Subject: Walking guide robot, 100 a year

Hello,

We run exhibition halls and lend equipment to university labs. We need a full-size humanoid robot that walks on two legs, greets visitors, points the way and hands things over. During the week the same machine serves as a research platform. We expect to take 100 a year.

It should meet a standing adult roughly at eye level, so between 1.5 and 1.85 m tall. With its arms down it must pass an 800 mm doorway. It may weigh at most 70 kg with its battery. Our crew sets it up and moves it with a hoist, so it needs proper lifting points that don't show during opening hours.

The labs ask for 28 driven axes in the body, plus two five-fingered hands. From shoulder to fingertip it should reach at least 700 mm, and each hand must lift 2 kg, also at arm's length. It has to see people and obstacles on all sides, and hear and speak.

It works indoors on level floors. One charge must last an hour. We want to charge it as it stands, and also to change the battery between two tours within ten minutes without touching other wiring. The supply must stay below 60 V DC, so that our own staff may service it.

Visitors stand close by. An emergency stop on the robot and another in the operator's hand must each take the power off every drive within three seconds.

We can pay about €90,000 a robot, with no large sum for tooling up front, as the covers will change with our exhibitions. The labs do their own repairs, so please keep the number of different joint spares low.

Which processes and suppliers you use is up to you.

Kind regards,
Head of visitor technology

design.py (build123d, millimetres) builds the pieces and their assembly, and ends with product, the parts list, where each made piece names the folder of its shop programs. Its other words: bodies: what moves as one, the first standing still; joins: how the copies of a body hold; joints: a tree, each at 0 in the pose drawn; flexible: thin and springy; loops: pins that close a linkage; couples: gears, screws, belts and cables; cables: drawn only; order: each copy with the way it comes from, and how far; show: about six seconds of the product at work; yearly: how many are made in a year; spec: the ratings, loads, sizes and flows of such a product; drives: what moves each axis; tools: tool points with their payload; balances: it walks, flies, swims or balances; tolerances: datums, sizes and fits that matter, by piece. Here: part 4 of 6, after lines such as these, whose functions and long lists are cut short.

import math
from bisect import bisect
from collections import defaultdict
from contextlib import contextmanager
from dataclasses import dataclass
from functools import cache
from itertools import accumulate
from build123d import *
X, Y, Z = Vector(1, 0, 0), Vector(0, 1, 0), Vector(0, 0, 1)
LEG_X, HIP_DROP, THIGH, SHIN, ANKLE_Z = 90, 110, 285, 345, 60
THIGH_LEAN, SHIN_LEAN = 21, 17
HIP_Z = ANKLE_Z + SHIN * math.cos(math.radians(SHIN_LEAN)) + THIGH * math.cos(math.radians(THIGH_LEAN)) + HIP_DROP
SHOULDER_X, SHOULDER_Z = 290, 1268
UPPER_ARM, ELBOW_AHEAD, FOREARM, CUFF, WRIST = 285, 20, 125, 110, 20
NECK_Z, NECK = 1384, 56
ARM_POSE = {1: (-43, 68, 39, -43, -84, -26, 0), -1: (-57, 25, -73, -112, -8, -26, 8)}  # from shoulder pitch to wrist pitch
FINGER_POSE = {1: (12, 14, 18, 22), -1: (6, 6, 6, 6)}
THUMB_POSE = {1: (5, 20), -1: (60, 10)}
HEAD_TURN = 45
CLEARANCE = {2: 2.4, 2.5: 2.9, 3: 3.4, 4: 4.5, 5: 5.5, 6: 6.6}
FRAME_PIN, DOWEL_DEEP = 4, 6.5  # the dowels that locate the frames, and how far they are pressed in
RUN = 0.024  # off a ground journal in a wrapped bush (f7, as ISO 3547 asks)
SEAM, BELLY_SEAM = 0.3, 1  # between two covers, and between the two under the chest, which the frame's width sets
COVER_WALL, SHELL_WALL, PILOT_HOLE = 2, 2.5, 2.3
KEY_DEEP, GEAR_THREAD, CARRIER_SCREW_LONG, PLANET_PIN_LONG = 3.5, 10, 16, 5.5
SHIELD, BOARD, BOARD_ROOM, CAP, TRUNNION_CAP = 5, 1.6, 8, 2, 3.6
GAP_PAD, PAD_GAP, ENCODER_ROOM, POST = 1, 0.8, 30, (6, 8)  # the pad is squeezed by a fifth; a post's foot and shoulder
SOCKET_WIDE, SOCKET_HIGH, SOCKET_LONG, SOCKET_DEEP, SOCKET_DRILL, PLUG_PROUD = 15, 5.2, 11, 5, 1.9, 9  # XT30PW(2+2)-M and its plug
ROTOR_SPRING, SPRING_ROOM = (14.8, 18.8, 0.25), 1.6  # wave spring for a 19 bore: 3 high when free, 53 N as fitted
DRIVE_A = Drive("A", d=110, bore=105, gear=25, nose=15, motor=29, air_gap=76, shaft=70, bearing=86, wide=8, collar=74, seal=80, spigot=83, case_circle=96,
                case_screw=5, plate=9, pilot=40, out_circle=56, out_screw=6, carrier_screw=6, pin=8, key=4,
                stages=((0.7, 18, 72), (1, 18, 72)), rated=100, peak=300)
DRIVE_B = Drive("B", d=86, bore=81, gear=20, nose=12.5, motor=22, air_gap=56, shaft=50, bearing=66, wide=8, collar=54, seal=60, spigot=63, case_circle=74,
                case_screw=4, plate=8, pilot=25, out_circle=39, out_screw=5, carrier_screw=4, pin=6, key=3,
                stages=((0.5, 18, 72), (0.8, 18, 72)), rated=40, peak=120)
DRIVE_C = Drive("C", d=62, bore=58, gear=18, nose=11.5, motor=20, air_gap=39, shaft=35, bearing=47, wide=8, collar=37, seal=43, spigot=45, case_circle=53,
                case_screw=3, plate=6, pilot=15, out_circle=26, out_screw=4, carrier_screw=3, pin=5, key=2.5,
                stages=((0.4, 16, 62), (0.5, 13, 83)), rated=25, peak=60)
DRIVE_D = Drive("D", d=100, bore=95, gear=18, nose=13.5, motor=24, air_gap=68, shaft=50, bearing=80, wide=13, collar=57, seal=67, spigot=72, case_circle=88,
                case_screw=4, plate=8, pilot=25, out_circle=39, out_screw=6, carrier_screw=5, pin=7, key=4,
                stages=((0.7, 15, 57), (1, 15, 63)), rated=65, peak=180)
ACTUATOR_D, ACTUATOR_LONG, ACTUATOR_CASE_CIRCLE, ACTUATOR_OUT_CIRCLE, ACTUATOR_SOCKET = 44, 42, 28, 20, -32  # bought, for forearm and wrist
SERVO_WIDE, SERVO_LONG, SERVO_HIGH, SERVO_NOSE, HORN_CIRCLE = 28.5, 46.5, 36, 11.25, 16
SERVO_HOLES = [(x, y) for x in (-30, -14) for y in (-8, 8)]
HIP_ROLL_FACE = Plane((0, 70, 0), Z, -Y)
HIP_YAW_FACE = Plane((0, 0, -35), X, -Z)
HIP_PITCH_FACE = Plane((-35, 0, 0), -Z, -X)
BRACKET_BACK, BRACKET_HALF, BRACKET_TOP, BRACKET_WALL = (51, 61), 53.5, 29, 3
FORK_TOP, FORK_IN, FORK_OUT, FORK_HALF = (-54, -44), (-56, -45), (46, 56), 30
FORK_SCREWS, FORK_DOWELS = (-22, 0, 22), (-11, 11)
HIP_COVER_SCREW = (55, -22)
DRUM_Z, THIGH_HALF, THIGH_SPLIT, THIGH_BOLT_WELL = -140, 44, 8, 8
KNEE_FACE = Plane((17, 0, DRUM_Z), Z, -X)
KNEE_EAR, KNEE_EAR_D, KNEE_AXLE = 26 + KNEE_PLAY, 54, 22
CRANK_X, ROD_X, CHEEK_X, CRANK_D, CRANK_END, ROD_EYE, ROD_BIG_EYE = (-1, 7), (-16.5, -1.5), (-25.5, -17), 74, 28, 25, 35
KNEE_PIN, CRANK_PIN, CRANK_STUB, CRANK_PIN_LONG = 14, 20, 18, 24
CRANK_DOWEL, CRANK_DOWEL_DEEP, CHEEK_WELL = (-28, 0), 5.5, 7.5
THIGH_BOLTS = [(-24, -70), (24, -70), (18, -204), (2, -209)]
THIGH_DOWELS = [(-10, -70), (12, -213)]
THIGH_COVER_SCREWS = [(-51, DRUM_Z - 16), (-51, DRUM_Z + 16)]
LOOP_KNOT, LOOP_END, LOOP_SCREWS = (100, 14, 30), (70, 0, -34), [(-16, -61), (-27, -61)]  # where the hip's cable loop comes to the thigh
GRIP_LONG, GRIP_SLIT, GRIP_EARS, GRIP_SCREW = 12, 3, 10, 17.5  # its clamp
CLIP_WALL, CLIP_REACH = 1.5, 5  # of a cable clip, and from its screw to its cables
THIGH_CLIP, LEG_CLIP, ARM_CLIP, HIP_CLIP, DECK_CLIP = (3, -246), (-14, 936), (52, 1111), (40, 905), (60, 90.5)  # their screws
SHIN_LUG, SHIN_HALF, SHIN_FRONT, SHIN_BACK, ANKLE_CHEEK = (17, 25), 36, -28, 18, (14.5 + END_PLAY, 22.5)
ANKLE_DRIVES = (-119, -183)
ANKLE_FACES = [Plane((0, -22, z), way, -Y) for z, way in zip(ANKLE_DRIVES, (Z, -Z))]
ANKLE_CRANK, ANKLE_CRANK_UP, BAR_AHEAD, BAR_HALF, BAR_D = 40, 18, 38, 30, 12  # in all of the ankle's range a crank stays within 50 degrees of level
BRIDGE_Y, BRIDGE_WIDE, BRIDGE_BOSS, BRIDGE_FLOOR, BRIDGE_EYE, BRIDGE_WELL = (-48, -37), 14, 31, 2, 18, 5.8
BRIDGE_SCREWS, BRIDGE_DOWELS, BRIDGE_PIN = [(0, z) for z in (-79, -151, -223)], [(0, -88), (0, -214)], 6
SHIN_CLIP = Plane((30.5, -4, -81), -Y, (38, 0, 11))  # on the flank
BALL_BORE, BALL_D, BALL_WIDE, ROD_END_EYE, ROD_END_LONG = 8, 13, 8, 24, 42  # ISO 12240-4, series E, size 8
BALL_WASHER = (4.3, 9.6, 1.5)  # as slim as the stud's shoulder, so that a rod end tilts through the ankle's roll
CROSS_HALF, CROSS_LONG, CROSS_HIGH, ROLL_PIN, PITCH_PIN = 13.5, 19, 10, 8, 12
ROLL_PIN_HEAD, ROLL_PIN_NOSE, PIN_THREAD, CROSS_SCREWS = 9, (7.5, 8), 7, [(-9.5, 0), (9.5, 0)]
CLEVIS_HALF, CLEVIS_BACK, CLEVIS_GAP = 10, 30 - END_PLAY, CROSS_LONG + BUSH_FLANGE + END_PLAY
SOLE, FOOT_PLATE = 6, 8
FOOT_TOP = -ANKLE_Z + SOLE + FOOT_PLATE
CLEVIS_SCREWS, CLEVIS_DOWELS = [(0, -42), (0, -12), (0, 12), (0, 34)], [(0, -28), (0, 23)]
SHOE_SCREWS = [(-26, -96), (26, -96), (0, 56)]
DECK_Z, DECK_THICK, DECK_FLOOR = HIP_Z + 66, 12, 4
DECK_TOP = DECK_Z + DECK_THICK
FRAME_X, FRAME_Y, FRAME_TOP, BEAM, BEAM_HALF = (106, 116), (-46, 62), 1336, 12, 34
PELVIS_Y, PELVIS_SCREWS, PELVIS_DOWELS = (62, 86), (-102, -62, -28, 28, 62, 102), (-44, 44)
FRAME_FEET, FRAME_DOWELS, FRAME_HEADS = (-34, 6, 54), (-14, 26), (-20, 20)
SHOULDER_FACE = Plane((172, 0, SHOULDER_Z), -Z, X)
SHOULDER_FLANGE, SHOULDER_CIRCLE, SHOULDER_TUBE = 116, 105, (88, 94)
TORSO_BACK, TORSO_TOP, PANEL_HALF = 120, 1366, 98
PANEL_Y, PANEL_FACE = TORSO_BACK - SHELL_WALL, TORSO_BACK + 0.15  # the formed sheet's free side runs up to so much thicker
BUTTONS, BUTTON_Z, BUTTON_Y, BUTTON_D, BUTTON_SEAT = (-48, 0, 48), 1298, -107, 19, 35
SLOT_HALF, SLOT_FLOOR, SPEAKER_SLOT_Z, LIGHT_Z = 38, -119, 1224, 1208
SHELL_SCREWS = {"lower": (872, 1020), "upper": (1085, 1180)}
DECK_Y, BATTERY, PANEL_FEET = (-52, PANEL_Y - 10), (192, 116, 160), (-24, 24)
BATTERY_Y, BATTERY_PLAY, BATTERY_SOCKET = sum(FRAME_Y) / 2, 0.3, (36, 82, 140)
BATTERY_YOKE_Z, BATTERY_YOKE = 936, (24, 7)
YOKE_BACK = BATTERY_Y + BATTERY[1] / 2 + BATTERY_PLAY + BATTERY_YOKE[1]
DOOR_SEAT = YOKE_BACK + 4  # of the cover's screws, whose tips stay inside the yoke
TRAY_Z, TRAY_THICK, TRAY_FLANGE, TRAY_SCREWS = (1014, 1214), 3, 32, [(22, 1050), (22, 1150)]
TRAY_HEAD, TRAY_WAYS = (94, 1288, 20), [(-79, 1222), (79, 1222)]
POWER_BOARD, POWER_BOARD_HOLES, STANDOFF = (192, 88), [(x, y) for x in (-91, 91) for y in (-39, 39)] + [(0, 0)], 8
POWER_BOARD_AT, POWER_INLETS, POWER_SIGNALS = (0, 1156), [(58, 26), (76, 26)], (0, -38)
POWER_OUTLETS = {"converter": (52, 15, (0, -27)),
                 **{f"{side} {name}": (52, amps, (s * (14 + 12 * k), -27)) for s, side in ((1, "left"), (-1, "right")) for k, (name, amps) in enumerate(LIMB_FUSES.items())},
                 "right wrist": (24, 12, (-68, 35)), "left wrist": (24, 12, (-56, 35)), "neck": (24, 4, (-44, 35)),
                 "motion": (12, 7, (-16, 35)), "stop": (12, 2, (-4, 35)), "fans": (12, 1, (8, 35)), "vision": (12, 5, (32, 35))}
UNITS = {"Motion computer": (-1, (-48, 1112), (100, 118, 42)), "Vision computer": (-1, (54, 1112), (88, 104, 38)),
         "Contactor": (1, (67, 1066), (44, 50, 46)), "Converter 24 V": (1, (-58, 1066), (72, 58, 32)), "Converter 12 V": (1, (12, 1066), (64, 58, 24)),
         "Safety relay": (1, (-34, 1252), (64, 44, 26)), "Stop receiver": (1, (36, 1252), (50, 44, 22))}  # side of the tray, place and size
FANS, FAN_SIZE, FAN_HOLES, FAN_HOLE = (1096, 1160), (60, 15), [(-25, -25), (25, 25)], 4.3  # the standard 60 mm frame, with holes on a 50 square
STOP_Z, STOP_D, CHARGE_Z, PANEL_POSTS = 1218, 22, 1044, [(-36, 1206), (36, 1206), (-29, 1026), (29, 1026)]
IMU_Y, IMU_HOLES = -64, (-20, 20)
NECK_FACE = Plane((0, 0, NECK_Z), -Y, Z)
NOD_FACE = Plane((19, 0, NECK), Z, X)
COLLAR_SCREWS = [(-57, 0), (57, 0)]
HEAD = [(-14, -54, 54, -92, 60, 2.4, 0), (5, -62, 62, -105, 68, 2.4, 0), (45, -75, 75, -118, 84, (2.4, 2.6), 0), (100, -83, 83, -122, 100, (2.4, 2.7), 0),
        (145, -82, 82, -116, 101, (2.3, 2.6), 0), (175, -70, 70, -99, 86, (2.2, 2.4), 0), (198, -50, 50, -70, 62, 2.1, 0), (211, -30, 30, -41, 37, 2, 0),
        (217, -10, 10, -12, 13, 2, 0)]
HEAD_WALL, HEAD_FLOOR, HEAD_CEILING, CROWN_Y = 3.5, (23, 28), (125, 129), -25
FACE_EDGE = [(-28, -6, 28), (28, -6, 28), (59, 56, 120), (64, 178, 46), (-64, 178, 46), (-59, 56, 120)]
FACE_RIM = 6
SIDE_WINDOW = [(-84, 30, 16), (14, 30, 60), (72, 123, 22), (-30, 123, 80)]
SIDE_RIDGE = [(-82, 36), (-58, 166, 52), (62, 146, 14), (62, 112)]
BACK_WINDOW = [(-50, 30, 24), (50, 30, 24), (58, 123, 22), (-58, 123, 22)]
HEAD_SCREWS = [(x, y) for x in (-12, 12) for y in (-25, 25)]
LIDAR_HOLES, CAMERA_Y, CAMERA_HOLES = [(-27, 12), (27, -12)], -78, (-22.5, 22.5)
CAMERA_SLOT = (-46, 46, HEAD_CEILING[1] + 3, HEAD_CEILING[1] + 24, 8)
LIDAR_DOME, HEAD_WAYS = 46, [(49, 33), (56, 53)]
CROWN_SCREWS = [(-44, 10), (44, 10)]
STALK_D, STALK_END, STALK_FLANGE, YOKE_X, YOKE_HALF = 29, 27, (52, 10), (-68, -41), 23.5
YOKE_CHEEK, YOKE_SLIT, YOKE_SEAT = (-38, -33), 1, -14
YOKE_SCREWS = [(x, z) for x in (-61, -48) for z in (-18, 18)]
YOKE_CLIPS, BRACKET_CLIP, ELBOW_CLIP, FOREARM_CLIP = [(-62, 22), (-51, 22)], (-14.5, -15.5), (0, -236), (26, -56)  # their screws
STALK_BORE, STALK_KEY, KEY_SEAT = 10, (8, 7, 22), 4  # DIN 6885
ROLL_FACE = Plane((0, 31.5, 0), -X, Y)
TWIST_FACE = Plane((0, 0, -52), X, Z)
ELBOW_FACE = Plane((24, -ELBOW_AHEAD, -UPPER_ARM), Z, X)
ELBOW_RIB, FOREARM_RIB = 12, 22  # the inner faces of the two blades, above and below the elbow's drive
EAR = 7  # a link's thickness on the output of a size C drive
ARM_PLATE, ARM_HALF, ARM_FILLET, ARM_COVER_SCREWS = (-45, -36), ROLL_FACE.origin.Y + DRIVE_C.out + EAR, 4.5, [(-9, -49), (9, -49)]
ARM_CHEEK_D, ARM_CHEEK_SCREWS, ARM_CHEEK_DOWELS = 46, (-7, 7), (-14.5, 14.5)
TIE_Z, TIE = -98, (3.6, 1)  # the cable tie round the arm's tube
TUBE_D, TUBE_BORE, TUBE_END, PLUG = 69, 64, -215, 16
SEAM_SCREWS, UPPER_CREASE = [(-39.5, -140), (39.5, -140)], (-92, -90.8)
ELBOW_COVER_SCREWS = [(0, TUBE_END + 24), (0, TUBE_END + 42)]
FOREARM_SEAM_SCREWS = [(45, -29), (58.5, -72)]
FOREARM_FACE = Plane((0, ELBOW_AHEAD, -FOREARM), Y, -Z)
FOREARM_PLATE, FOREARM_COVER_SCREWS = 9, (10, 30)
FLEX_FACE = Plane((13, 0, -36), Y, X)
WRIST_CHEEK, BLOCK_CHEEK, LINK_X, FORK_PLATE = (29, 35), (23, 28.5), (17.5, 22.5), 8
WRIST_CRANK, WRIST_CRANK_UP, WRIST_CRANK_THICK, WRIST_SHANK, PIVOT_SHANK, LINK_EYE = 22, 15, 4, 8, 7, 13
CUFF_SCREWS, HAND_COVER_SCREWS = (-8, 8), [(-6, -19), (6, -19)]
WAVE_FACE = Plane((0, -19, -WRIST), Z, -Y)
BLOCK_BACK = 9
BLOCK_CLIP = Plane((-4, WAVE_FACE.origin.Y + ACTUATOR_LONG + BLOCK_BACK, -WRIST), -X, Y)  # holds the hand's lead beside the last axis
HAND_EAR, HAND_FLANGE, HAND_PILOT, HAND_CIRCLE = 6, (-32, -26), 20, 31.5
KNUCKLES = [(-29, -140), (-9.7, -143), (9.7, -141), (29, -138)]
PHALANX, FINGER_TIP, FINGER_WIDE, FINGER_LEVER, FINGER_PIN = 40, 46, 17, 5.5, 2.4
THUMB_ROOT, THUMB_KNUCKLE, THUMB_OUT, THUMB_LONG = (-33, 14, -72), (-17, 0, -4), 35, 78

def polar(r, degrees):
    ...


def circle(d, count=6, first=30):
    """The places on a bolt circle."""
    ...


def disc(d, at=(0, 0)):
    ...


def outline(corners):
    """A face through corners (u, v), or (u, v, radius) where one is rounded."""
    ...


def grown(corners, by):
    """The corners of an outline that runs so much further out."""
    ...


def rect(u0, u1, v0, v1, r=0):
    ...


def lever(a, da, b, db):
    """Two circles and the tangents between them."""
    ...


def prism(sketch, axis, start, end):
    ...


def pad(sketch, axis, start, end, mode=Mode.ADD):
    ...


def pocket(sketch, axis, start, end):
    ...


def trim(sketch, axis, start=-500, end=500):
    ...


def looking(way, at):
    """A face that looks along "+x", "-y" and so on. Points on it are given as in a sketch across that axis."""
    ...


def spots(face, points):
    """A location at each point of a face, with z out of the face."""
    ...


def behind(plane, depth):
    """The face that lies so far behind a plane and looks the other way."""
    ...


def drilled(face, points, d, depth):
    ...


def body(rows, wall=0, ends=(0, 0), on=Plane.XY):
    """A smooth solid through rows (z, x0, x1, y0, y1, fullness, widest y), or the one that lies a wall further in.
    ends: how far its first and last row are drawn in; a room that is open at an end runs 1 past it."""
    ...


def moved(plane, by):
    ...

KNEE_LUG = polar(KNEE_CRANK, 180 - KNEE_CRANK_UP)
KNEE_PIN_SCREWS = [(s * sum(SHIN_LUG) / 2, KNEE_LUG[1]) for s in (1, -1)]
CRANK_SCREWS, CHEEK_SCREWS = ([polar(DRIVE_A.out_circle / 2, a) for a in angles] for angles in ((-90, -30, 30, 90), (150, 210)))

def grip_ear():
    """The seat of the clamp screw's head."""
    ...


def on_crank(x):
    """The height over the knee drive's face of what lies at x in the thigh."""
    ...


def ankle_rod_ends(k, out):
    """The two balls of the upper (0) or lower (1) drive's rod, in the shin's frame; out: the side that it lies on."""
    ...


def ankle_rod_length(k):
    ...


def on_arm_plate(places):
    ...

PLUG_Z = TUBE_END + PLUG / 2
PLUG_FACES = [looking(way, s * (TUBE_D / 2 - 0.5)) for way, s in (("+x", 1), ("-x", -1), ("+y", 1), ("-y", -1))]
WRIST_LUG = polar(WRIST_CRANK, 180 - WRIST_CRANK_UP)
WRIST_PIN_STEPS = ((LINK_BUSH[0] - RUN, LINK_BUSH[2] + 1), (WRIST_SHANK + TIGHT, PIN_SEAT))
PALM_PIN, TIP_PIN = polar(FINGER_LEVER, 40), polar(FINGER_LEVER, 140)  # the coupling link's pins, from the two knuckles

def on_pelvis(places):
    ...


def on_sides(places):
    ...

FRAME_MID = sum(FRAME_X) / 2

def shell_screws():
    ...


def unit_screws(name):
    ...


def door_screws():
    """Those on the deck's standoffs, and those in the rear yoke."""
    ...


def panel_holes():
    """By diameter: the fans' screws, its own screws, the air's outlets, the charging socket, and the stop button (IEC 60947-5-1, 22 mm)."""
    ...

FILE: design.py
@cache
def head_skin():
    """With a raised rim round the face, and a ridge that sweeps over each side window down to the chin."""
    with BuildPart() as part:
        add(body(HEAD))
        add(body(HEAD, -2) & (prism(outline(FACE_EDGE), "y", -150, 0) + prism(outline(SIDE_RIDGE), "x", -100, 100)))
        add(body(HEAD, HEAD_WALL, (-1, HEAD_WALL)), mode=Mode.SUBTRACT)
    return part.part


@cache
def make_helmet():
    """An open frame: a tub round the neck, four pillars and the brow."""
    opening, inside = outline(grown(FACE_EDGE, -FACE_RIM)), body(HEAD, HEAD_WALL / 2)
    sensors = LIDAR_HOLES + [(x, CAMERA_Y) for x in CAMERA_HOLES]
    with BuildPart() as part:
        add(head_skin())
        pocket(opening, "y", -150, 0)
        pocket(outline(SIDE_WINDOW), "x", -100, 100)
        pocket(outline(BACK_WINDOW), "y", 0, 150)
        for level in (HEAD_FLOOR, HEAD_CEILING):
            add(inside & prism(disc(300), "z", *level))
        pocket(rect(CROWN_Y, 150, HEAD_CEILING[1], 250), "x", -100, 100)
        for at in HEAD_SCREWS:
            pad(disc(8, at), "z", HEAD_FLOOR[1], HEAD_FLOOR[1] + 3.5)
        drilled(looking("-z", HEAD_FLOOR[0]), HEAD_SCREWS, PILOT_HOLE, 6.3)
        pocket(disc(LIDAR_DOME + 1), "z", *HEAD_CEILING)
        drilled(looking("-z", HEAD_CEILING[0]), sensors + CROWN_SCREWS, CLEARANCE[3], 4)
        drilled(looking("-z", HEAD_FLOOR[0]), sensors + CROWN_SCREWS, 7, 5)  # for the driver
        pocket(disc(HORN_CIRCLE + 6), "x", 0, 100)  # the way to the horn's screws
        for z, at in zip((HEAD_FLOOR[0], HEAD_CEILING[0]), HEAD_WAYS):
            drilled(looking("-z", z), [at], 11, 5)
    return part.part


@cache
def make_crown():
    """The rear shell over the sensors."""
    low = HEAD_CEILING[1]
    with BuildPart() as part:
        add(head_skin())
        for x, y in CROWN_SCREWS:
            add(body(HEAD, HEAD_WALL / 2) & prism(lever((x, y), 9, (2 * x, y), 14), "z", low - 1, low + 8))
        trim(rect(CROWN_Y + SEAM, 150, low, 250), "x")
        drilled(looking("-z", low), CROWN_SCREWS, PILOT_HOLE, 8)
    return part.part


@cache
def make_visor():
    """The dark brow, with the slot that the depth camera looks through."""
    with BuildPart() as part:
        add(body(HEAD))
        add(body(HEAD, HEAD_WALL, (-1, HEAD_WALL)), mode=Mode.SUBTRACT)
        trim(outline(grown(FACE_EDGE, -FACE_RIM - 0.15)), "y", -150, 0)
        trim(disc(300), "z", HEAD_CEILING[1], 250)
        pocket(rect(*CAMERA_SLOT), "y", -150, 0)
    return part.part


@cache
def make_lidar():
    """Hangs dome down."""
    with BuildPart() as part:
        Sphere(LIDAR_DOME / 2)
        pad(rect(-32.5, 32.5, -32.5, 32.5, 8), "z", 0, 36)
        drilled(looking("-z", 0), LIDAR_HOLES, 3, 6)
    return part.part


@cache
def make_depth_camera():
    with BuildPart() as part:
        pad(rect(-45, 45, 0, 25, 12), "y", -12.5, 12.5)
        drilled(looking("-y", -12.5), [(x, 12.5) for x in (-32, -17, 4, 32)], 9, 1)
        drilled(looking("-z", 0), [(x, 0) for x in CAMERA_HOLES], 3, 6)
    return part.part


# ================================================================ links, joints and order of assembly
PLACES, BODIES = defaultdict(list), defaultdict(list)
JOINS, JOINTS, LOOPS, COUPLES, DRIVES, TOOLS, CABLES = [], [], [], [], [], [], []
BENCHES = [[]]  # the order of assembly, then the groups that are being built aside
LINKS, SOCKETS, SOCKET_COPIES, POSE = {}, {}, {}, {}


def listed(v):
    return [round(c, 6) for c in Vector(v)]


class Link:
    """A body, with its frame in the pose and its origin with all joints straight."""

    def __init__(self, name, frame=Location(), home=Vector()):
        self.name, self.frame, self.home = name, frame, home
        LINKS[name] = self

    def point(self, at):
        return (self.frame * Pos(at)).position

    def way(self, v):
        return listed(self.point(v) - self.frame.position)

    def hinge(self, name, at, axis, angle=0, span=None, kind="hinge"):
        """The next link, which stands at angle; span counts from straight."""
        JOINTS.append({"name": name, "type": kind, "on": self.name, "moves": name, "at": listed(self.point(at)), "axis": self.way(axis),
                       **({"range": [end - angle for end in span]} if span else {})})
        POSE[name] = angle
        return Link(name, self.frame * Pos(at) * Location((0, 0, 0), axis, angle), self.home + Vector(at))

    def own(self, other, plane):
        """A plane of another link, where it lies in this one with the joints straight."""
        return moved(plane, other.home - self.home)

    def place(self, piece, at=Location()):
        PLACES[piece].append(self.frame * (at.location if isinstance(at, Plane) else at))
        BODIES[self.name].append(copy := f"{piece}-{len(PLACES[piece])}")
        return copy

    def step(self, copies, way=None, travel=60, **more):
        path = {"path": [self.way(v) for v in way]} if isinstance(way, list) else {"from": self.way(way), "travel": travel} if way else {}
        BENCHES[-1].append({"put": copies, **path, **more})

    def put(self, piece, at=Location(), way=None, travel=60, **joins):
        """Places a copy as the next step; press=, glue= and the like name what it is joined to."""
        self.step([copy := self.place(piece, at)], way, travel)
        JOINS.extend([copy, other, how] for how, other in joins.items())
        return copy

    def screws(self, piece, face, points, travel=40, **joins):
        places = spots(face, points)
        self.step(copies := [self.place(piece, at) for at in places], Plane(places[0]).z_dir, travel)
        JOINS.extend([copy, other, how] for copy in copies for how, other in joins.items())
        return copies


@contextmanager
def bench(name):
    """What is put inside is built aside, as a group."""
    BENCHES.append([])
    yield ["@" + name]
    steps = BENCHES.pop()
    BENCHES[-1].append({"group": name, "steps": steps})


def sided(plane, s):
    """A plane of the left side, on side s."""
    return Plane(*(Vector(s * v.X, v.Y, v.Z) for v in (plane.origin, plane.x_dir, plane.z_dir)))


def ball_bearing(name, shaft_link, seat_link, at, way, shaft, travel=40):
    """Both rings in one step, pressed onto their shaft; at and way are in the frame of the seat's link."""
    outer = seat_link.place(name + " outer ring", at)
    inner = shaft_link.place(name + " inner ring", shaft_link.frame.inverse() * seat_link.frame * at)
    seat_link.step([outer, inner], way, travel)
    JOINS.append([inner, shaft, "press"])


CASE_SCREW = {"A": "Cap screw M5x20", "B": "Cap screw M4x20", "C": "Cap screw M3x16", "D": "Cap screw M4x25"}
OUTPUT_SCREW = {"A": "Cap screw M6x16", "B": "Cap screw M5x14", "C": "Cap screw M4x10", "D": "Cap screw M6x16"}


def build_drive(drive, case, face, out, clock=0, out_face=None, joint=None, cap=None, **rating):
    """Builds one joint drive on the bench, from the rear. clock turns its housing, and so its socket."""
    hinge = next(j for j in JOINTS if {j["on"], j["moves"]} == {case.name, out.name})
    n, name, rear, far = drive.size, hinge["name"], -face.z_dir, drive.length + 30
    fixed, moving = face.location * Rot(Z=clock), (out_face or out.own(case, face)).location
    rotor = case.hinge(name + " rotor", face.from_local_coords((0, 0, drive.stator_z - drive.motor / 2)), face.z_dir)
    spinning = rotor.own(case, face).location
    ahead = (out_face or face).z_dir
    with bench(name + " drive") as group:
        housing = case.put(f"Drive housing {n}", fixed)
        case.screws(f"Dowel {drive.key}x12", Plane(fixed).offset(drive.gear_z - KEY_DEEP), drive.keys, press=housing)
        rollers = [out.place(f"Crossed roller bearing {n} inner ring", moving), case.place(f"Crossed roller bearing {n} outer ring", fixed)]
        case.step(rollers, rear, far)
        flange = out.put(f"Output flange {n}", moving, ahead, 40)
        out.put("Dowel 3x8", moving * Pos(drive.out_circle / 2, 0, drive.out - 4.5), ahead, 20, press=flange)
        case.put(f"Lip seal {n}", fixed, -rear, 30, press=housing)
        gears = [case.place(f"Reducer {n} ring gear", fixed), out.place(f"Reducer {n} carrier", moving)]
        case.step(gears, rear, far)
        out.screws(f"Cap screw M{drive.carrier_screw}x{CARRIER_SCREW_LONG}", Plane(moving).offset(drive.carrier_seat), drive.carrier_screws)
        spindle = out.put(f"Encoder spindle {n}", moving, -ahead, far, press=gears[1])
        stator = case.put(f"Motor {n} stator", fixed, rear, far, glue=housing)
        with bench(name + " rotor") as armature:
            shaft = rotor.put(f"Rotor shaft {n}", spinning)
            magnets = rotor.put(f"Motor {n} rotor", spinning, rear, 50, press=shaft)
            ball_bearing("Rotor bearing", rotor, case, fixed * Pos(Z=drive.nose_z), -rear, shaft)
            sun = rotor.put(f"Reducer {n} sun gear", spinning, -rear, 40, press=shaft)
            rotor.put("Spindle bush", spinning * Pos(Z=drive.tail_z), rear, 20, press=shaft)
            ball_bearing("Rotor bearing", rotor, case, fixed * Pos(Z=drive.shield_z), rear, shaft)
        case.put("Wave spring", fixed * Pos(Z=drive.lip_z - SPRING_ROOM), rear, far)
        case.step(armature, rear, far)
        case.put(f"End shield {n}", fixed, rear, 40)
        for head in drive.shield_screws:
            case.screws("Countersunk screw M2x6", Plane(fixed * head.location), [(0, 0)], 20)
        rotor.put("Motor encoder ring", spinning * Pos(Z=drive.tail_z), rear, 30, glue=shaft)
        out.put("Output encoder magnet", moving * Pos(Z=drive.tail_z), -ahead, 30, glue=spindle)
        case.put(f"Gap pad {n}", fixed * Pos(Z=drive.shield_z - SHIELD - GAP_PAD), rear, 30)
        under = fixed * Pos(Z=drive.board_z) * Rot(X=180)
        with bench(name + " driver") as driver:
            board = case.put(f"Driver board {n}", under)
            socket = case.put("Drive socket", under * Pos(drive.rim, 0, BOARD), rear, 30, solder=board)
        case.step(driver, rear, 30)
        if cap:
            with bench(name + " trunnion") as capped:
                trunnion = case.put(cap, fixed)
                ball_bearing("Hip bearing", case, out, moving * Pos(Z=-drive.length - 1) * Rot(X=180), rear, trunnion)
            case.step(capped, rear, 30)
            JOINS.append([trunnion, housing, "press"])
        else:
            case.put(f"Drive cap {n}", fixed, rear, 30)
        case.screws("Countersunk screw M3x14", behind(Plane(fixed), drive.length), drive.posts)
    sense = round(Vector(hinge["axis"]).dot(Vector(case.way(face.z_dir)))) * (1 if hinge["on"] == case.name else -1)
    COUPLES.append({"follows": rotor.name, "drive": name, "ratio": drive.ratio * sense, "between": [sun, gears[1]], "unit": True})
    DRIVES.append({"joint": joint or name, "by": [stator, magnets], "rated": drive.rated, "peak": drive.peak, "speed": 540, "brake": False, **rating})
    SOCKETS[name], SOCKET_COPIES[name] = (case, Plane(fixed * Pos(drive.rim, 0, drive.socket_z))), socket
    return group


def fit_drive(drive, case, face, out, way=None, **more):
    """Builds a drive, and bolts its housing to its link."""
    case.step(build_drive(drive, case, face, out, **more), way or -face.z_dir, 200)
    case.screws(CASE_SCREW[drive.size], face.offset(drive.plate - drive.case_screw), circle(drive.case_circle))


def fit_plug(joint, angled=False, along=False):
    """Where a cover stands close before the socket, the plug is angled: its lead leaves along the drive, toward the output."""
    link, mouth = SOCKETS[joint]
    way = [mouth.x_dir * 30, mouth.z_dir * 80] if along else mouth.x_dir
    link.put("Angled drive plug" if angled else "Drive plug", mouth.offset(-SOCKET_HIGH / 2), way, 12, press=SOCKET_COPIES[joint])
    SOCKETS[joint] = link, Plane(mouth.location * (Pos(PLUG_PROUD - 2, 0, SOCKET_HIGH / 2) * Rot(Y=-90) if angled else Pos(X=PLUG_PROUD)))


def bolt_output(drive, link, face, thick, screw=None):
    link.screws(screw or OUTPUT_SCREW[drive.size], face.offset(drive.out + thick - drive.out_screw), circle(drive.out_circle))


def fit_actuator(kind, case, face, out, way, out_face=None, joint=None):
    """A bought wrist actuator or neck servo."""
    copies = [case.place(kind + " case", face), out.place(kind + " output", out_face or out.own(case, face))]
    case.step(copies, way, 80)
    rated, peak, speed = {"Wrist actuator": (6, 16, 720), "Neck servo": (2, 4, 270)}[kind]
    DRIVES.append({"joint": joint or out.name, "by": copies, "rated": rated, "peak": peak, "speed": speed, "brake": False})
    socket = {"Wrist actuator": Pos(ACTUATOR_D / 2 - 2, 0, ACTUATOR_SOCKET), "Neck servo": Pos(-20, SERVO_WIDE / 2, -SERVO_HIGH / 2) * Rot(Z=90)}[kind]
    SOCKETS[joint or out.name] = case, Plane(face.location * socket)
    return copies[0]


def fit_dowels(size, link, face, points, into):
    """A round pin and a diamond pin."""
    first, second = (Plane(at) for at in spots(face, points))
    link.put("Dowel " + size, first, first.z_dir, 40, press=into)
    link.put("Diamond pin " + size, Plane(second.origin, first.origin - second.origin, second.z_dir), second.z_dir, 40, press=into)


def fit_clip(piece, link, face):
    link.put(piece, face, face.z_dir, 20)
    link.screws("Cap screw M3x6", face.offset(CLIP_WALL), [(0, 0)])


def aimed(origin, toward, normal):
    """A plane whose x axis points toward (y, z)."""
    return Plane(origin, Vector(0, *toward), normal)


# ---------------------------------------------------------------- leg
def build_foot(shin, cross, foot):
    with bench(cross.name + " cross") as spider:
        block = cross.put("Ankle cross")
        for s in (1, -1):
            cross.put("Ankle roll bush", Plane(Y * s * CROSS_LONG, X, -Y * s), Y * s, press=block)
    shin.step(spider, -Z)
    cross.put("Ankle pitch pin", Plane((0, 0, 0), -Z, X), X, 70)
    cross.screws("Set screw M4x4", looking("-z", RUN / 2 - CROSS_HIGH), CROSS_SCREWS, 20)
    with bench(foot.name + " foot") as group:
        plate = foot.put("Foot plate")
        fit_dowels("4x12", foot, looking("+z", FOOT_TOP - DOWEL_DEEP), CLEVIS_DOWELS, plate)
        clevis = foot.put("Ankle clevis", way=Z)
        foot.screws("Countersunk screw M5x16", looking("-z", FOOT_TOP - FOOT_PLATE), CLEVIS_SCREWS)
        foot.put("Foot shell", way=Z, travel=80)
        foot.screws("Tapping screw 2.9x9.5", looking("-z", FOOT_TOP - 3), SHOE_SCREWS)
        foot.put("Sole", Pos(Z=-ANKLE_Z), -Z, glue=plate)
        foot.put("Ankle bar", Plane((0, -BAR_AHEAD, 0), Y, X), X, 100, press=clevis)
    foot.step(group, -Z, 80)
    foot.screws("Ankle roll pin", looking("+y", CLEVIS_BACK), [(0, 0)], 90, press=clevis)


def clamp_ball(link, ball):
    """A screw and a washer hold a rod end's ball against its stud's shoulder."""
    link.screws("Rod end washer", ball.offset(BALL_WIDE / 2), [(0, 0)], 20)
    link.screws("Cap screw M4x8", ball.offset(BALL_WIDE / 2 + BALL_WASHER[2]), [(0, 0)], 20)


def build_shin(s, side, shin, cross, foot):
    frame = shin.put("Shin")
    axle = shin.put("Knee axle", Plane((0, 0, 0), Y, X), X, 100, press=frame)
    for t in (1, -1):
        shin.put("Ankle pitch bush", Plane((t * ANKLE_CHEEK[0], 0, -SHIN), Y, X * t), [X * t * -12, Z * -40], press=frame)
    build_foot(shin, cross, foot)
    cranks, races = [], [Plane((0, BRIDGE_Y[1], z), X, -Y) for z in ANKLE_DRIVES]
    for k, (face, out, axis, other) in enumerate(zip(ANKLE_FACES, (-s, s), (cross, foot), (foot, cross))):
        level = ("upper", "lower")[k]
        crank = shin.hinge(f"{side} {level} ankle crank", face.origin, face.z_dir)
        top, end = ankle_rod_ends(k, out)
        arm = Plane((0, 0, 0), (top.X, 0, top.Z - face.origin.Z), face.z_dir)
        fit_drive(DRIVE_C, shin, face, crank, out_face=arm, joint=axis.name, **{"with": other.name})
        cranks.append((level, face, out, crank, arm, top, end))
        fit_plug(crank.name, angled=k == 0)  # the thigh comes close over the upper one
    for k, (level, face, out, crank, arm, top, end) in enumerate(cranks):
        rod = crank.hinge(f"{side} {level} ankle rod", top - face.origin, -Y, kind="ball")
        down, span = (end - top).normalized(), (end - top).length
        start = (span - ankle_rod_length(k)) / 2
        eyes = [Plane(at, pin - down * pin.dot(down), down * t) for at, pin, t in ((Vector(), Y, -1), (end - top, X, 1))]
        bar = Plane((out * BAR_HALF, -BAR_AHEAD, 0), Y, X * out)
        stud = Plane(top - face.origin, X, -Y)
        with bench(rod.name) as group:
            rod.put(("Long ankle rod", "Short ankle rod")[k], Plane(down * start, z_dir=down))
            for eye, link, ball in zip(eyes, (crank, foot), (stud, bar)):
                rod.put("Jam nut M8", eye.offset(-start), eye.z_dir, 20)
                rod.step([rod.place("Rod end", eye), link.place("Rod end ball", ball)], eye.z_dir, 30)
            with bench(crank.name + " journal") as ringed:  # a needle bearing comes apart: each ring is pressed on the bench
                web = crank.put("Ankle crank", arm)
                crank.put("Ankle bearing inner ring", crank.own(shin, races[k]), -Y, 40, press=web)
            crank.step(ringed, Y)
            clamp_ball(crank, stud)
        shin.step(group, X * out, 80, turn={"at": listed(shin.point(end)), "axis": shin.way(X), "angle": 3})
        bolt_output(DRIVE_C, crank, arm, EAR)
        clamp_ball(foot, bar)
        LOOPS.append({"between": [rod.name, foot.name], "at": listed(shin.point(end)), "axis": foot.way(X), "type": "ball"})
    with bench(f"{side} ankle bridge") as group:
        bridge = shin.put("Ankle bridge")
        for race in races:
            shin.put("Ankle bearing outer ring", race, Y, 40, press=bridge)
        fit_dowels("6x12", shin, looking("+y", SHIN_FRONT - DOWEL_DEEP), BRIDGE_DOWELS, bridge)
    shin.step(group, -Y)
    shin.screws("Cap screw M4x20", looking("-y", BRIDGE_Y[0] + BRIDGE_WELL), BRIDGE_SCREWS)
    return axle


def build_leg(s, side):
    out, hand = X * s, side.capitalize()
    hip = TORSO_LINK.hinge(f"{side} hip roll", (s * LEG_X, 0, HIP_Z), -Y * s, 0, (-18, 38))
    fork = hip.hinge(f"{side} hip yaw", (0, 0, 0), Z * s, 0, (-45, 45))
    thigh = fork.hinge(f"{side} hip pitch", (0, 0, -HIP_DROP), X, -THIGH_LEAN, (-115, 90))
    shin = thigh.hinge(f"{side} knee", (0, 0, -THIGH), X, THIGH_LEAN + SHIN_LEAN, (0, 135))
    cross = shin.hinge(f"{side} ankle pitch", (0, 0, -SHIN), X, -SHIN_LEAN, (-39, 39))
    foot = cross.hinge(f"{side} ankle roll", (0, 0, 0), -Y * s, 0, (-15, 15))
    crank = thigh.hinge(f"{side} knee crank", (0, 0, DRUM_Z), X, THIGH_LEAN + SHIN_LEAN)
    rod = crank.hinge(f"{side} knee rod", (0, *KNEE_LUG), X, -THIGH_LEAN - SHIN_LEAN)
    LOOPS.append({"between": [rod.name, shin.name], "at": listed(shin.point((0, *KNEE_LUG))), "axis": shin.way(X)})
    turn = Rot(Z=0 if s > 0 else 180)
    yaw, pitch, knee = (sided(face, s) for face in (HIP_YAW_FACE, HIP_PITCH_FACE, KNEE_FACE))
    outward, inward = ("+x", "-x")[::s]

    fit_drive(DRIVE_D, TORSO_LINK, TORSO_LINK.own(hip, HIP_ROLL_FACE), hip, clock=60 * s)
    hip.put("Hip bracket", way=-Y, travel=150)
    bolt_output(DRIVE_D, hip, HIP_ROLL_FACE, BRACKET_BACK[1] - BRACKET_BACK[0])
    fit_drive(DRIVE_D, hip, yaw, fork, [Z * 16, Y * -180], clock=180)
    hip.put("Hip cover", way=-Y, travel=160)
    for joint in (hip, fork):
        fit_plug(joint.name)
    for way, t in (("+x", 1), ("-x", -1)):
        hip.screws("Cap screw M3x8", looking(way, t * (BRACKET_HALF + 3)), [HIP_COVER_SCREW], 20)
    level = sum(FORK_TOP) / 2
    with bench(f"{side} hip fork") as group:
        bridge = fork.put("Hip fork", turn)
        fit_dowels("3x8", fork, looking(outward, s * (FORK_OUT[0] - 4.5)), [(y, level) for y in FORK_DOWELS], bridge)
    fork.step(group, -Z)
    bolt_output(DRIVE_D, fork, yaw, FORK_TOP[1] - FORK_TOP[0])

    with bench(f"{side} leg") as leg:
        axle = build_shin(s, side, shin, cross, foot)
        with bench(rod.name) as group:
            eye = rod.put(f"{hand} knee rod")
            for bush, x, z in (("Crank bush", ROD_X[0], 0), ("Knee bush", ROD_X[0], -THIGH - DRUM_Z), ("Knee bush", -ROD_X[0], -THIGH - DRUM_Z)):
                rod.put(bush, Plane((s * x, 0, z), Y, out * -x), out * math.copysign(1, x), press=eye)
        rod.step(group, -Y)
        shin.put("Knee pin", Plane((-SHIN_LUG[1], *KNEE_LUG), Y, X), X, 80)
        shin.screws("Set screw M3x5", looking("-y", KNEE_LUG[0] - KNEE_PIN / 2 - 5), KNEE_PIN_SCREWS)
        for way, t in (("+x", 1), ("-x", -1)):
            shin.screws("Knee thrust washer", looking(way, t * SHIN_LUG[1]), [(0, 0)])
        races, steady = {t: Plane((t * KNEE_EAR, 0, -THIGH), Y, X * t) for t in (s, -s)}, Plane((-s * KNEE_EAR, 0, DRUM_Z), Y, -out)
        for race in races.values():
            shin.put("Knee bearing inner ring", shin.own(thigh, race), race.z_dir, 40, press=axle)
        with bench(f"{side} outer thigh") as group:
            outer = thigh.put(f"{hand} outer thigh frame")
            thigh.put("Knee bearing outer ring", races[s], -out, 40, press=outer)
            arm = aimed(X * knee.origin.X, KNEE_LUG, knee.z_dir)
            fit_drive(DRIVE_A, thigh, knee, crank, out_face=arm, joint=shin.name, clock=60 * s)
            with bench(crank.name + " pin") as pinned:
                web, face = crank.put("Knee crank", arm), arm.offset(on_crank(CRANK_X[0]))
                crank.screws("Diamond pin 4x10", face.offset(-CRANK_DOWEL_DEEP), [CRANK_DOWEL], press=web)
            crank.step(pinned, -out)
            crank.screws("Countersunk screw M6x20", face, CRANK_SCREWS)
        thigh.step(group, out, 100)
        with bench(crank.name + " journal") as ringed:
            cheek = crank.put("Crank cheek", arm)
            crank.put("Knee bearing inner ring", crank.own(thigh, steady), -out, 40, press=cheek)
        crank.step(ringed, -out)
        crank.screws("Cap screw M6x35", arm.offset(on_crank(CHEEK_X[0]) - CHEEK_WELL), CHEEK_SCREWS)
        with bench(f"{side} inner thigh") as group:
            inner = thigh.put(f"{hand} inner thigh frame")
            for race in (races[-s], steady):
                thigh.put("Knee bearing outer ring", race, out, 60, press=inner)
            fit_dowels("4x12", thigh, looking(outward, s * (THIGH_SPLIT - DOWEL_DEEP)), THIGH_DOWELS, inner)
            fit_drive(DRIVE_A, thigh, pitch, fork, cap="Hip trunnion cap")
        thigh.step(group, -out, 140)
        thigh.screws("Cap screw M6x40", looking(outward, s * (THIGH_HALF - THIGH_BOLT_WELL)), THIGH_BOLTS, 70)
        thigh.put(f"{hand} thigh cover", way=-Y)
        thigh.screws("Tapping screw 2.9x9.5", looking(inward, s * (HIP_PITCH_FACE.origin.X - 3)), THIGH_COVER_SCREWS)
    fork.step(leg, out, 160)
    bolt_output(DRIVE_A, fork, fork.own(thigh, pitch), FORK_IN[1] - FORK_IN[0])
    for joint in (thigh, crank):
        fit_plug(joint.name)
    fork.put("Hip cheek", turn, out)
    fork.screws("Cap screw M4x14", looking(outward, s * (FORK_OUT[1] - 4)), [(y, level) for y in FORK_SCREWS])
    with bench(f"{side} cable grip") as group:
        thigh.put(f"{hand} cable grip")
        thigh.screws("Cap screw M4x16", sided(grip_ear(), s), [(0, 0)])
        thigh.screws("Lock nut M4", behind(sided(grip_ear(), s), GRIP_EARS), [(0, 0)], 12)
    thigh.step(group, out)
    thigh.screws("Cap screw M3x8", looking(outward, s * (THIGH_HALF + 3)), LOOP_SCREWS, 50)
    fit_clip("Thigh cable clip", shin, sided(SHIN_CLIP, s))
    fit_clip("Thigh cable clip", thigh, Plane((s * THIGH_HALF, *THIGH_CLIP), -Y, out))

# ---------------------------------------------------------------- arm
def place_hand(s, side, hand):
    """The bought hand: a screw drive in the palm bends each finger, and a link curls its tip."""
    copies = [palm := hand.place(f"{side.capitalize()} palm")]
    for name, (x, z), bent in zip(("index", "middle", "ring", "little"), KNUCKLES, FINGER_POSE[s]):
        finger = hand.hinge(f"{side} {name} finger", (s * x, 0, z), X, bent, (0, 80))
        knuckle, root = Vector(*polar(PHALANX, bent - 90)), Vector(*PALM_PIN)
        straight, gap = Vector(TIP_PIN[0], TIP_PIN[1] - PHALANX) - root, root - knuckle
        spread = math.acos((FINGER_LEVER**2 + gap.length**2 - straight.length**2) / (2 * FINGER_LEVER * gap.length))
        heading = math.degrees(math.atan2(gap.Y, gap.X) + spread)
        reach = knuckle + Vector(*polar(FINGER_LEVER, heading)) - root
        tip = finger.hinge(f"{side} {name} finger tip", (0, 0, -PHALANX), X, heading - math.degrees(math.atan2(TIP_PIN[1], TIP_PIN[0])) - bent)
        link = hand.hinge(f"{side} {name} finger link", (s * x, root.X, z + root.Y), X, math.degrees(math.atan2(reach.Y, reach.X) - math.atan2(straight.Y, straight.X)))
        LOOPS.append({"between": [link.name, tip.name], "at": listed(tip.point((2, *TIP_PIN))), "axis": tip.way(X)})
        copies += [finger.place("Finger"), tip.place("Finger tip"), link.place("Finger link")]
        DRIVES.append({"joint": finger.name, "by": [palm, copies[-3]], "rated": 1, "peak": 1.5, "speed": 120, "brake": True})
    base = hand.hinge(f"{side} thumb swing", (s * THUMB_ROOT[0], *THUMB_ROOT[1:]), -Z * s, THUMB_POSE[s][0], (0, 90))
    thumb = base.hinge(f"{side} thumb", (s * THUMB_KNUCKLE[0], *THUMB_KNUCKLE[1:]), -Y * s, THUMB_POSE[s][1] - THUMB_OUT, (-THUMB_OUT, 5))
    turn = Rot(Z=0 if s > 0 else 180)
    copies += [base.place("Thumb base", turn), thumb.place("Thumb", turn)]
    for link, pair in ((base, [palm, copies[-2]]), (thumb, copies[-2:])):
        DRIVES.append({"joint": link.name, "by": pair, "rated": 1.5, "peak": 2, "speed": 120, "brake": True})
    TOOLS.append({"on": palm, "at": listed(hand.point((0, 14, -105))), "payload_kg": 2})
    hand.step(copies)


def build_wrist(s, side, cuff, block, hand):
    flexed = ARM_POSE[s][5]
    crank = cuff.hinge(f"{side} wrist crank", FLEX_FACE.origin, X, flexed)
    link = crank.hinge(f"{side} wrist link", (-FLEX_FACE.origin.X, *WRIST_LUG), X, -flexed)
    LOOPS.append({"between": [link.name, block.name], "at": listed(block.point((sum(LINK_X) / 2, *WRIST_LUG))), "axis": block.way(X)})
    arm, case_holes, out_holes = aimed((0, 0, 0), WRIST_LUG, X), circle(ACTUATOR_CASE_CIRCLE, 4, 45), circle(ACTUATOR_OUT_CIRCLE, 4, 45)
    journal = WRIST_PIN_STEPS[0][1]
    nose = arm.offset(WRIST_CRANK_THICK + journal)
    with bench(f"{side} wrist fork") as group:
        fork = cuff.put("Wrist fork")
        for t in (1, -1):
            cuff.put("Wrist bush", Plane((t * WRIST_CHEEK[0], 0, -CUFF), Y, X * t), X * t, 20, press=fork)
    cuff.step(group, -Z)
    cuff.screws("Cap screw M3x14", looking("-z", -FORK_PLATE), out_holes)
    with bench(crank.name) as group:
        case = fit_actuator("Wrist actuator", cuff, FLEX_FACE, crank, None, arm, block.name)
        with bench(crank.name + " pin") as pinned:
            web = crank.put("Wrist crank", arm)
            crank.screws("Wrist pin", nose, [(WRIST_CRANK, 0)], 20, press=web)
        crank.step(pinned, X)
        crank.screws("Countersunk screw M3x10", arm.offset(WRIST_CRANK_THICK), out_holes)
        with bench(link.name) as bushed:
            bar = link.put("Wrist link")
            link.screws("Link bush", looking("+x", LINK_X[0]), [(0, 0), (0, -CUFF - FLEX_FACE.origin.Z)], 20, press=bar)
        link.step(bushed, X)
        crank.screws("Washer M3", nose, [(WRIST_CRANK, 0)], 20)
        crank.screws("Cap screw M3x6", nose.offset(0.5), [(WRIST_CRANK, 0)], 20)
    cuff.step(group, -Y, 70)
    cuff.screws("Countersunk screw M3x12", behind(FLEX_FACE, ACTUATOR_LONG + WRIST_CHEEK[1] - WRIST_CHEEK[0]), case_holes)
    cuff.put("Angled actuator plug", FLEX_FACE, Y, 12, press=case)
    with bench(f"{side} wrist") as group:
        cheeks = block.put("Wrist block")
        fit_actuator("Wrist actuator", block, WAVE_FACE, hand, -Y)
        block.screws("Cap screw M3x10", behind(WAVE_FACE, ACTUATOR_LONG + BLOCK_BACK - 4), case_holes)
        fit_clip("Wrist cable clip", block, BLOCK_CLIP)
        with bench(f"{side} hand") as whole:
            place_hand(s, side, hand)
            hand.put("Hand bracket", way=Z)
            hand.screws("Cap screw M3x8", looking("+z", HAND_FLANGE[1] - 3), circle(HAND_CIRCLE, 4, 45))
        hand.step(whole, -Y, 80)
        face = WAVE_FACE.origin.Y - HAND_EAR
        hand.screws("Cap screw M3x8", looking("-y", face + 3), out_holes)
        hand.put("Wrist cover", way=-Y, travel=30)
        hand.screws("Cap screw M3x8", looking("-y", face - 3), HAND_COVER_SCREWS)
    block.step(group, -Z, 50)
    block.put("Wrist pin", Plane((BLOCK_CHEEK[0] - journal, *WRIST_LUG), Y, -X), X, 25, press=cheeks)
    for way, t in (("+x", 1), ("-x", -1)):
        block.screws("Wrist pivot pin", looking(way, t * WRIST_CHEEK[1]), [(0, 0)], 25, press=cheeks)
        cuff.put("Cuff cover " + "AB"[t < 0], way=X * t, travel=50)
        cuff.screws("Button screw M3x8", looking(way, t * (WRIST_CHEEK[1] + COVER_WALL)), [(y, -FORK_PLATE / 2 - 0.5) for y in CUFF_SCREWS], 25)


def build_arm(s, side):
    pose = ARM_POSE[s]
    yoke = TORSO_LINK.hinge(f"{side} shoulder pitch", (s * SHOULDER_X, 0, SHOULDER_Z), X, pose[0], (-170, 160))
    upper = yoke.hinge(f"{side} shoulder roll", (0, 0, 0), -Y * s, pose[1], (-22, 140))
    tube = upper.hinge(f"{side} arm twist", (0, 0, 0), Z * s, pose[2], (-90, 90))
    forearm = tube.hinge(f"{side} elbow", (0, -ELBOW_AHEAD, -UPPER_ARM), X, pose[3], (-131, 15))
    cuff = forearm.hinge(f"{side} forearm twist", FOREARM_FACE.origin, Z * s, pose[4] + 90, (0, 180))  # at 90 the palm faces the thigh
    block = cuff.hinge(f"{side} wrist roll", (0, 0, -CUFF), X, pose[5], (-35, 65))
    hand = block.hinge(f"{side} wrist pitch", (0, 0, -WRIST), Y * s, pose[6], (-25, 25))
    shoulder, roll, turn = sided(SHOULDER_FACE, s), sided(ROLL_FACE, s), Rot(Z=0 if s > 0 else 180)
    stalk = yoke.own(TORSO_LINK, Plane(shoulder.origin, -Z * s, X * s))

    with bench(f"{side} shoulder") as group:
        TORSO_LINK.put("Shoulder housing", shoulder)
        fit_drive(DRIVE_B, TORSO_LINK, shoulder, yoke, out_face=stalk)
    TORSO_LINK.step(group, X * s)
    TORSO_LINK.screws("Cap screw M5x14", shoulder.offset(FRAME_X[1] + 6 - SHOULDER_FACE.origin.X), circle(SHOULDER_CIRCLE), 80)
    fit_plug(yoke.name, along=True)
    shaft = yoke.put("Shoulder stalk", stalk, X * s)
    bolt_output(DRIVE_B, yoke, stalk, STALK_FLANGE[1])
    yoke.screws("Shoulder key", looking("+y", STALK_END / 2 - KEY_SEAT), [(s * sum(YOKE_X) / 2, 0)], press=shaft)
    yield

    over = Rot(Y=0 if s > 0 else 180)
    with bench(f"{side} yoke") as group:
        hub = yoke.put("Shoulder yoke", over)
        fit_drive(DRIVE_C, yoke, roll, upper, out_face=ROLL_FACE)
        fit_plug(upper.name, angled=True)
        for clip, (x, y), way in zip(("Loop cable clip", "Wrist cable clip"), YOKE_CLIPS, (Y, -Y)):
            fit_clip(clip, yoke, Plane((s * x, y, -YOKE_HALF), way, -Z))
    yoke.step(group, Y, 80)
    with bench(f"{side} yoke cap") as group:
        cap = yoke.put("Yoke cap", over)
        ball_bearing("Hip bearing", yoke, upper, Plane((0, EAR - ARM_HALF, 0), X, -Y).location, -Y, cap)
    yoke.step(group, -Y, 80)
    yoke.screws("Cap screw M5x25", looking("-y", YOKE_SEAT), [(s * x, z) for x, z in YOKE_SCREWS], 60)
    JOINS.extend([half, shaft, "clamp"] for half in (hub, cap))
    with bench(f"{side} upper arm") as group:
        pipe = tube.put("Arm tube")
        tube.put("Cable tie", Pos(Z=TIE_Z) * Rot(Z=90 + 90 * s), Z, 70, tie=pipe)
        fit_drive(DRIVE_C, tube, TWIST_FACE, upper, clock=90 + 90 * s)
        fit_plug(tube.name, angled=True)
        with bench(f"{side} arm bracket") as pinned:
            bracket = upper.put("Arm bracket")
            fit_dowels("4x12", upper, looking("-y", EAR - ARM_HALF + DOWEL_DEEP), on_arm_plate(ARM_CHEEK_DOWELS), bracket)
        upper.step(pinned, Z)
        bolt_output(DRIVE_C, upper, TWIST_FACE, ARM_PLATE[1] - ARM_PLATE[0], "Cap screw M4x12")
        fit_clip("Bracket cable clip", upper, Plane((s * BRACKET_CLIP[0], BRACKET_CLIP[1], ARM_PLATE[1]), Y, Z))
        tube.put("Elbow bracket", way=-Z)
        for flat in PLUG_FACES:
            tube.screws("Button screw M5x10", flat, [(0, PLUG_Z)])
        fit_clip("Wrist cable clip", tube, Plane((ELBOW_RIB, *ELBOW_CLIP), -Y, -X))
        fit_drive(DRIVE_C, tube, ELBOW_FACE, forearm)
        fit_plug(forearm.name, angled=True)
        for way, t in (("+x", 1), ("-x", -1)):
            tube.put("Elbow cover " + "AB"[t < 0], way=X * t)
            tube.screws("Cap screw M2.5x5", looking(way, t * (TUBE_D / 2 + 2)), ELBOW_COVER_SCREWS)
    upper.step(group, [Y * 6, Z * -80])
    bolt_output(DRIVE_C, upper, ROLL_FACE, EAR)
    upper.put("Arm cheek", way=-Y)
    upper.screws("Cap screw M4x12", looking("-y", 4 - ARM_HALF), on_arm_plate(ARM_CHEEK_SCREWS))
    for way, t in (("+y", 1), ("-y", -1)):
        upper.put("Upper arm cover " + "AB"[s * t > 0], turn, Y * t, 70)
        upper.screws("Button screw M3x8", looking(way, t * (ARM_HALF + COVER_WALL)), ARM_COVER_SCREWS)
    upper.screws("Tapping screw 2.2x9.5", looking("-y" if s > 0 else "+y", -3 * s), SEAM_SCREWS)
    with bench(f"{side} forearm") as group:
        forearm.put("Forearm frame")
        fit_clip("Wrist cable clip", forearm, Plane((FOREARM_RIB, *FOREARM_CLIP), -Y, -X))
        fit_actuator("Wrist actuator", forearm, FOREARM_FACE, cuff, -Z)
        forearm.screws("Cap screw M3x10", behind(FOREARM_FACE, ACTUATOR_LONG + FOREARM_PLATE - 4), circle(ACTUATOR_CASE_CIRCLE, 4, 45))
        build_wrist(s, side, cuff, block, hand)
    forearm.step(group, [X * 6, Z * -80])
    bolt_output(DRIVE_C, forearm, forearm.own(tube, ELBOW_FACE), EAR)
    for way, t in (("+x", 1), ("-x", -1)):
        forearm.put("Forearm cover " + "AB"[t < 0], way=X * t, travel=70)
        forearm.screws("Cap screw M3x8", looking(way, t * (ELBOW_FACE.origin.X + DRIVE_C.out + EAR + 3)),
                       [(y, ACTUATOR_LONG - FOREARM + FOREARM_PLATE / 2) for y in FOREARM_COVER_SCREWS])
    forearm.screws("Tapping screw 2.2x9.5", looking("+x", 3), FOREARM_SEAM_SCREWS)
    yield


# ---------------------------------------------------------------- torso and head
def build_frame(torso):
    deck = torso.put("Pelvis deck")
    fit_dowels("4x12", torso, looking("-z", DECK_Z + DOWEL_DEEP), on_pelvis(PELVIS_DOWELS), deck)
    for s in (1, -1):
        fit_dowels("4x12", torso, looking("+z", DECK_TOP - DOWEL_DEEP), [(s * FRAME_MID, y) for y in FRAME_DOWELS], deck)
        plate = torso.put("Torso side", Pos(X=s * FRAME_MID), Z)
        torso.screws("Dowel 4x12", looking("+z", FRAME_TOP - DOWEL_DEEP), [(s * FRAME_MID, 0)], press=plate)
    torso.screws("Cap screw M5x16", looking("-z", DECK_Z + 5), on_sides(FRAME_FEET))
    torso.put("Pelvis", way=-Z)
    torso.screws("Cap screw M6x16", looking("+z", DECK_TOP - 6.5), on_pelvis(PELVIS_SCREWS))
    torso.put("Inertial unit", Pos(0, IMU_Y, DECK_TOP), Z)
    torso.screws("Cap screw M3x8", looking("+z", DECK_TOP + 3), [(x, IMU_Y) for x in IMU_HOLES])
    tray = torso.put("Equipment tray", way=Y, travel=120)
    for x, z in TRAY_WAYS:
        torso.put("Grommet", Plane((x, 0, z), X, Y), -Y, 20, snap=tray)
    torso.put("Battery buffer", way=-Z, travel=20, glue=tray)
    for way, s in (("-x", 1), ("+x", -1)):
        torso.screws("Cap screw M4x12", looking(way, s * (FRAME_X[0] - TRAY_THICK)), TRAY_SCREWS)
        fit_clip("Leg cable clip", torso, Plane((s * FRAME_X[0], *LEG_CLIP), -Y, -X * s))
        fit_clip("Arm cable clip", torso, Plane((s * FRAME_X[1], *ARM_CLIP), Z, X * s))
        fit_clip("Hip cable clip", torso, Plane((s * FRAME_X[1], *HIP_CLIP), -Y, X * s))
        fit_clip("Hip cable clip", torso, Plane((s * DECK_CLIP[0], DECK_CLIP[1], DECK_Z + DECK_FLOOR), -Y, Z))
    for name, (side, at, _) in UNITS.items():
        way, y = ("+y", TRAY_THICK) if side > 0 else ("-y", 0)
        torso.put(name, spots(looking(way, y), [at])[0], Y * side, 80)
        torso.screws("Cap screw M3x6", looking(way, y + 3 * side), unit_screws(name))
    posts = [(POWER_BOARD_AT[0] + x, POWER_BOARD_AT[1] + z) for x, z in POWER_BOARD_HOLES]
    torso.screws("Standoff", looking("+y", TRAY_THICK), posts)
    torso.put("Power board", spots(looking("+y", TRAY_THICK + STANDOFF), [POWER_BOARD_AT])[0], Y, 80)
    torso.screws("Cap screw M3x6", looking("+y", TRAY_THICK + STANDOFF + BOARD), posts)


def build_head(torso):
    neck = torso.hinge("neck yaw", NECK_FACE.origin, Z, HEAD_TURN, (-70, 70))
    head = neck.hinge("neck pitch", (0, 0, NECK), X, 0, (-30, 30))
    horn, ceiling = circle(HORN_CIRCLE, 4, 45), looking("-z", HEAD_CEILING[0])
    with bench("neck") as group:
        torso.put("Shoulder beam")
        fit_actuator("Neck servo", torso, NECK_FACE, neck, Z)
        torso.screws("Cap screw M2.5x16", behind(NECK_FACE, SERVO_HIGH + BEAM), SERVO_HOLES)
    torso.step(group, Z)
    torso.screws("Cap screw M4x16", looking("+z", FRAME_TOP + BEAM - 4), on_sides(FRAME_HEADS))
    torso.put("Neck collar", way=Z)
    torso.screws("Cap screw M3x8", looking("+z", FRAME_TOP + BEAM + 3), COLLAR_SCREWS)
    neck.put("Neck yoke", way=Z)
    neck.screws("Cap screw M2.5x8", looking("+z", 4), horn)
    fit_actuator("Neck servo", neck, NOD_FACE, head, Z)
    neck.screws("Cap screw M2.5x8", behind(NOD_FACE, SERVO_HIGH + 4), SERVO_HOLES)
    with bench("head") as group:
        helmet = head.put("Helmet")
        head.put("Depth camera", Pos(0, CAMERA_Y, HEAD_CEILING[1]), Y, 190)
        head.put("Lidar", Pos(Z=HEAD_CEILING[1]), [Z * 24, Y * 150])
        head.screws("Cap screw M3x8", ceiling, LIDAR_HOLES + [(x, CAMERA_Y) for x in CAMERA_HOLES])
        head.put("Crown", way=Z, travel=110)
        head.screws("Tapping screw 2.9x9.5", ceiling, CROWN_SCREWS)
        head.put("Visor window", way=-Y, travel=80, glue=helmet)
        head.put("Head bracket", way=-Z)
        head.screws("Tapping screw 2.9x9.5", looking("-z", HEAD_FLOOR[0] - 4), HEAD_SCREWS)
    head.step(group, Z)
    head.screws("Cap screw M2.5x8", head.own(neck, NOD_FACE).offset(4), horn, 80)


def fit_yoke(torso, way, s):
    torso.put("Battery yoke", Pos(0, BATTERY_Y, BATTERY_YOKE_Z) * Rot(Z=90 - 90 * s), Y * s, 80)
    torso.screws("Cap screw M5x20", looking(way, BATTERY_Y + s * (YOKE_BACK - BATTERY_Y)), on_sides([BATTERY_YOKE_Z]), 70)


def close_torso(torso):
    fit_yoke(torso, "-y", -1)
    torso.screws("Short panel standoff", looking("+y", DECK_Y[1]), door_screws()[0])
    torso.screws("Long panel standoff", looking("+y", TRAY_THICK), PANEL_POSTS, 80)
    torso.screws("Nut M4", looking("-y", 0), PANEL_POSTS)
    with bench("front cover") as group:
        shield = torso.put("Chest shield")
        bib = torso.put("Chest bib", way=-Y, travel=120, glue=shield)
        buttons = [(x, BUTTON_Z) for x in BUTTONS]
        torso.screws("Chest button", looking("-y", BUTTON_Y), buttons, 60)
        torso.screws("Button nut", looking("+y", BUTTON_Y + 3), buttons)
        for name, z in (("Speaker bar", SPEAKER_SLOT_Z), ("Light bar", LIGHT_Z)):
            torso.screws(name, looking("-y", SLOT_FLOOR), [(0, z)], glue=bib)
        for _, side in SIDES:
            for level in SHELL_SCREWS:
                torso.put(f"{side.capitalize()} {level} front shell", way=Y, travel=140, glue=shield)
    torso.step(group, -Y, 200)
    for s, side in SIDES:
        for level in SHELL_SCREWS:
            torso.put(f"{side.capitalize()} {level} back shell", way=Y, travel=140)
        torso.screws("Cap screw M4x12", looking("+x" if s > 0 else "-x", s * (FRAME_X[1] + 3)), shell_screws(), 60)
    with bench("back cover") as group:
        torso.put("Back panel")
        torso.screws("Fan", looking("-y", PANEL_Y), [(0, z) for z in FANS], 80)
        torso.screws("Button screw M4x25", looking("+y", PANEL_FACE), panel_holes()[CLEARANCE[4]])
        torso.screws("Lock nut M4", looking("-y", PANEL_Y - FAN_SIZE[1]), panel_holes()[CLEARANCE[4]])
        torso.screws("Emergency stop button", looking("+y", PANEL_FACE), [(0, STOP_Z)], 60)
        torso.screws("Stop button nut", looking("-y", PANEL_Y), [(0, STOP_Z)])
        torso.screws("Charging socket", looking("+y", PANEL_FACE), [(0, CHARGE_Z)], 60)
        torso.screws("Button nut", looking("-y", PANEL_Y), [(0, CHARGE_Z)])
    torso.step(group, Y, 200)
    torso.screws("Button screw M4x8", looking("+y", PANEL_FACE), PANEL_POSTS)
    torso.put("Battery", Pos(0, BATTERY_Y, DECK_TOP), Y, 200)
    fit_yoke(torso, "+y", 1)
    torso.put("Battery cover", way=Y, travel=80)
    for screw, y, points in zip(("Button screw M4x8", "Cap screw M4x10"), (TORSO_BACK, DOOR_SEAT), door_screws()):
        torso.screws(screw, looking("+y", y), points, 70)


SIDES = ((1, "left"), (-1, "right"))
TORSO_LINK = Link("torso")


def build_robot():
    build_frame(TORSO_LINK)
    for s, side in SIDES:
        build_leg(s, side)
    build_head(TORSO_LINK)
    arms = [build_arm(s, side) for s, side in SIDES]
    for arm in arms:
        next(arm)  # the shoulders go in before the covers, the arms after them
    close_torso(TORSO_LINK)
    for arm in arms:
        next(arm)


# ================================================================ cables
def via(link, *corners, s=1):
    """Corners of a cable's way, in a link's frame; s = -1 mirrors them."""
    return [(link, link.point((s * x, y, z))) for x, y, z in corners]


def plug(joint, out, aside=0):
    """The last corner before a drive's socket, and the socket."""
    link, socket = SOCKETS[joint]
    return [(link, link.point(socket.from_local_coords((x, aside, 0)))) for x in (out, 0)]


def around(link, r, angles, heights):
    """Corners of a way that winds round a link's own axis."""
    count = math.ceil(abs(angles[1] - angles[0]) / 25)
    steps = [[a + (b - a) * k / count for a, b in (angles, heights)] for k in range(count + 1)]
    return via(link, *((*polar(r, angle), z) for angle, z in steps))


def cable(d, *runs, finish="black rubber"):
    """A cable along corners, each rounded with up to six diameters."""
    links, points = zip(*sum(runs, []))
    legs = [b - a for a, b in zip(points, points[1:])]
    turns = [0, *(math.tan(math.radians(a.get_angle(b)) / 2) + 1e-3 for a, b in zip(legs, legs[1:])), 0]
    through = []
    for k, leg in enumerate(legs):
        way, radius = leg.normalized(), min(6 * d, leg.length / (turns[k] + turns[k + 1]))
        ends = [(links[k], points[k] + way * radius * turns[k]), (links[k + 1], points[k + 1] - way * radius * turns[k + 1])]
        if (ends[1][1] - ends[0][1]).length < d:
            del ends[0 if k else 1]
        through += [[link.name, listed(at), listed(way)] for link, at in ends]
    CABLES.append({"d": d, "finish": finish, "through": through})


def on_power_board(x, y, out):
    """A plug on the power board, and the first corner behind it."""
    return via(TORSO_LINK, *((POWER_BOARD_AT[0] + x, TRAY_THICK + STANDOFF + BOARD + far, POWER_BOARD_AT[1] - y) for far in (0, out)))


def outlet(name, out):
    return on_power_board(*POWER_OUTLETS[name][2], out)


def on_battery(x, out):
    """A contact of the battery's socket, and the first corner behind it."""
    return via(TORSO_LINK, *((x, BATTERY_Y + BATTERY[1] / 2 + far, DECK_TOP + BATTERY_SOCKET[2]) for far in (-4, out)))


def on_unit(name, end, x, deep, out):
    """A terminal on the upper (1) or lower (-1) end of a unit on the tray, and the first corner before it."""
    side, (u, z), (_, high, _) = UNITS[name]
    return via(TORSO_LINK, *((u + x, side * deep + TRAY_THICK * (side > 0), z + end * (high / 2 + far)) for far in (0, out)))
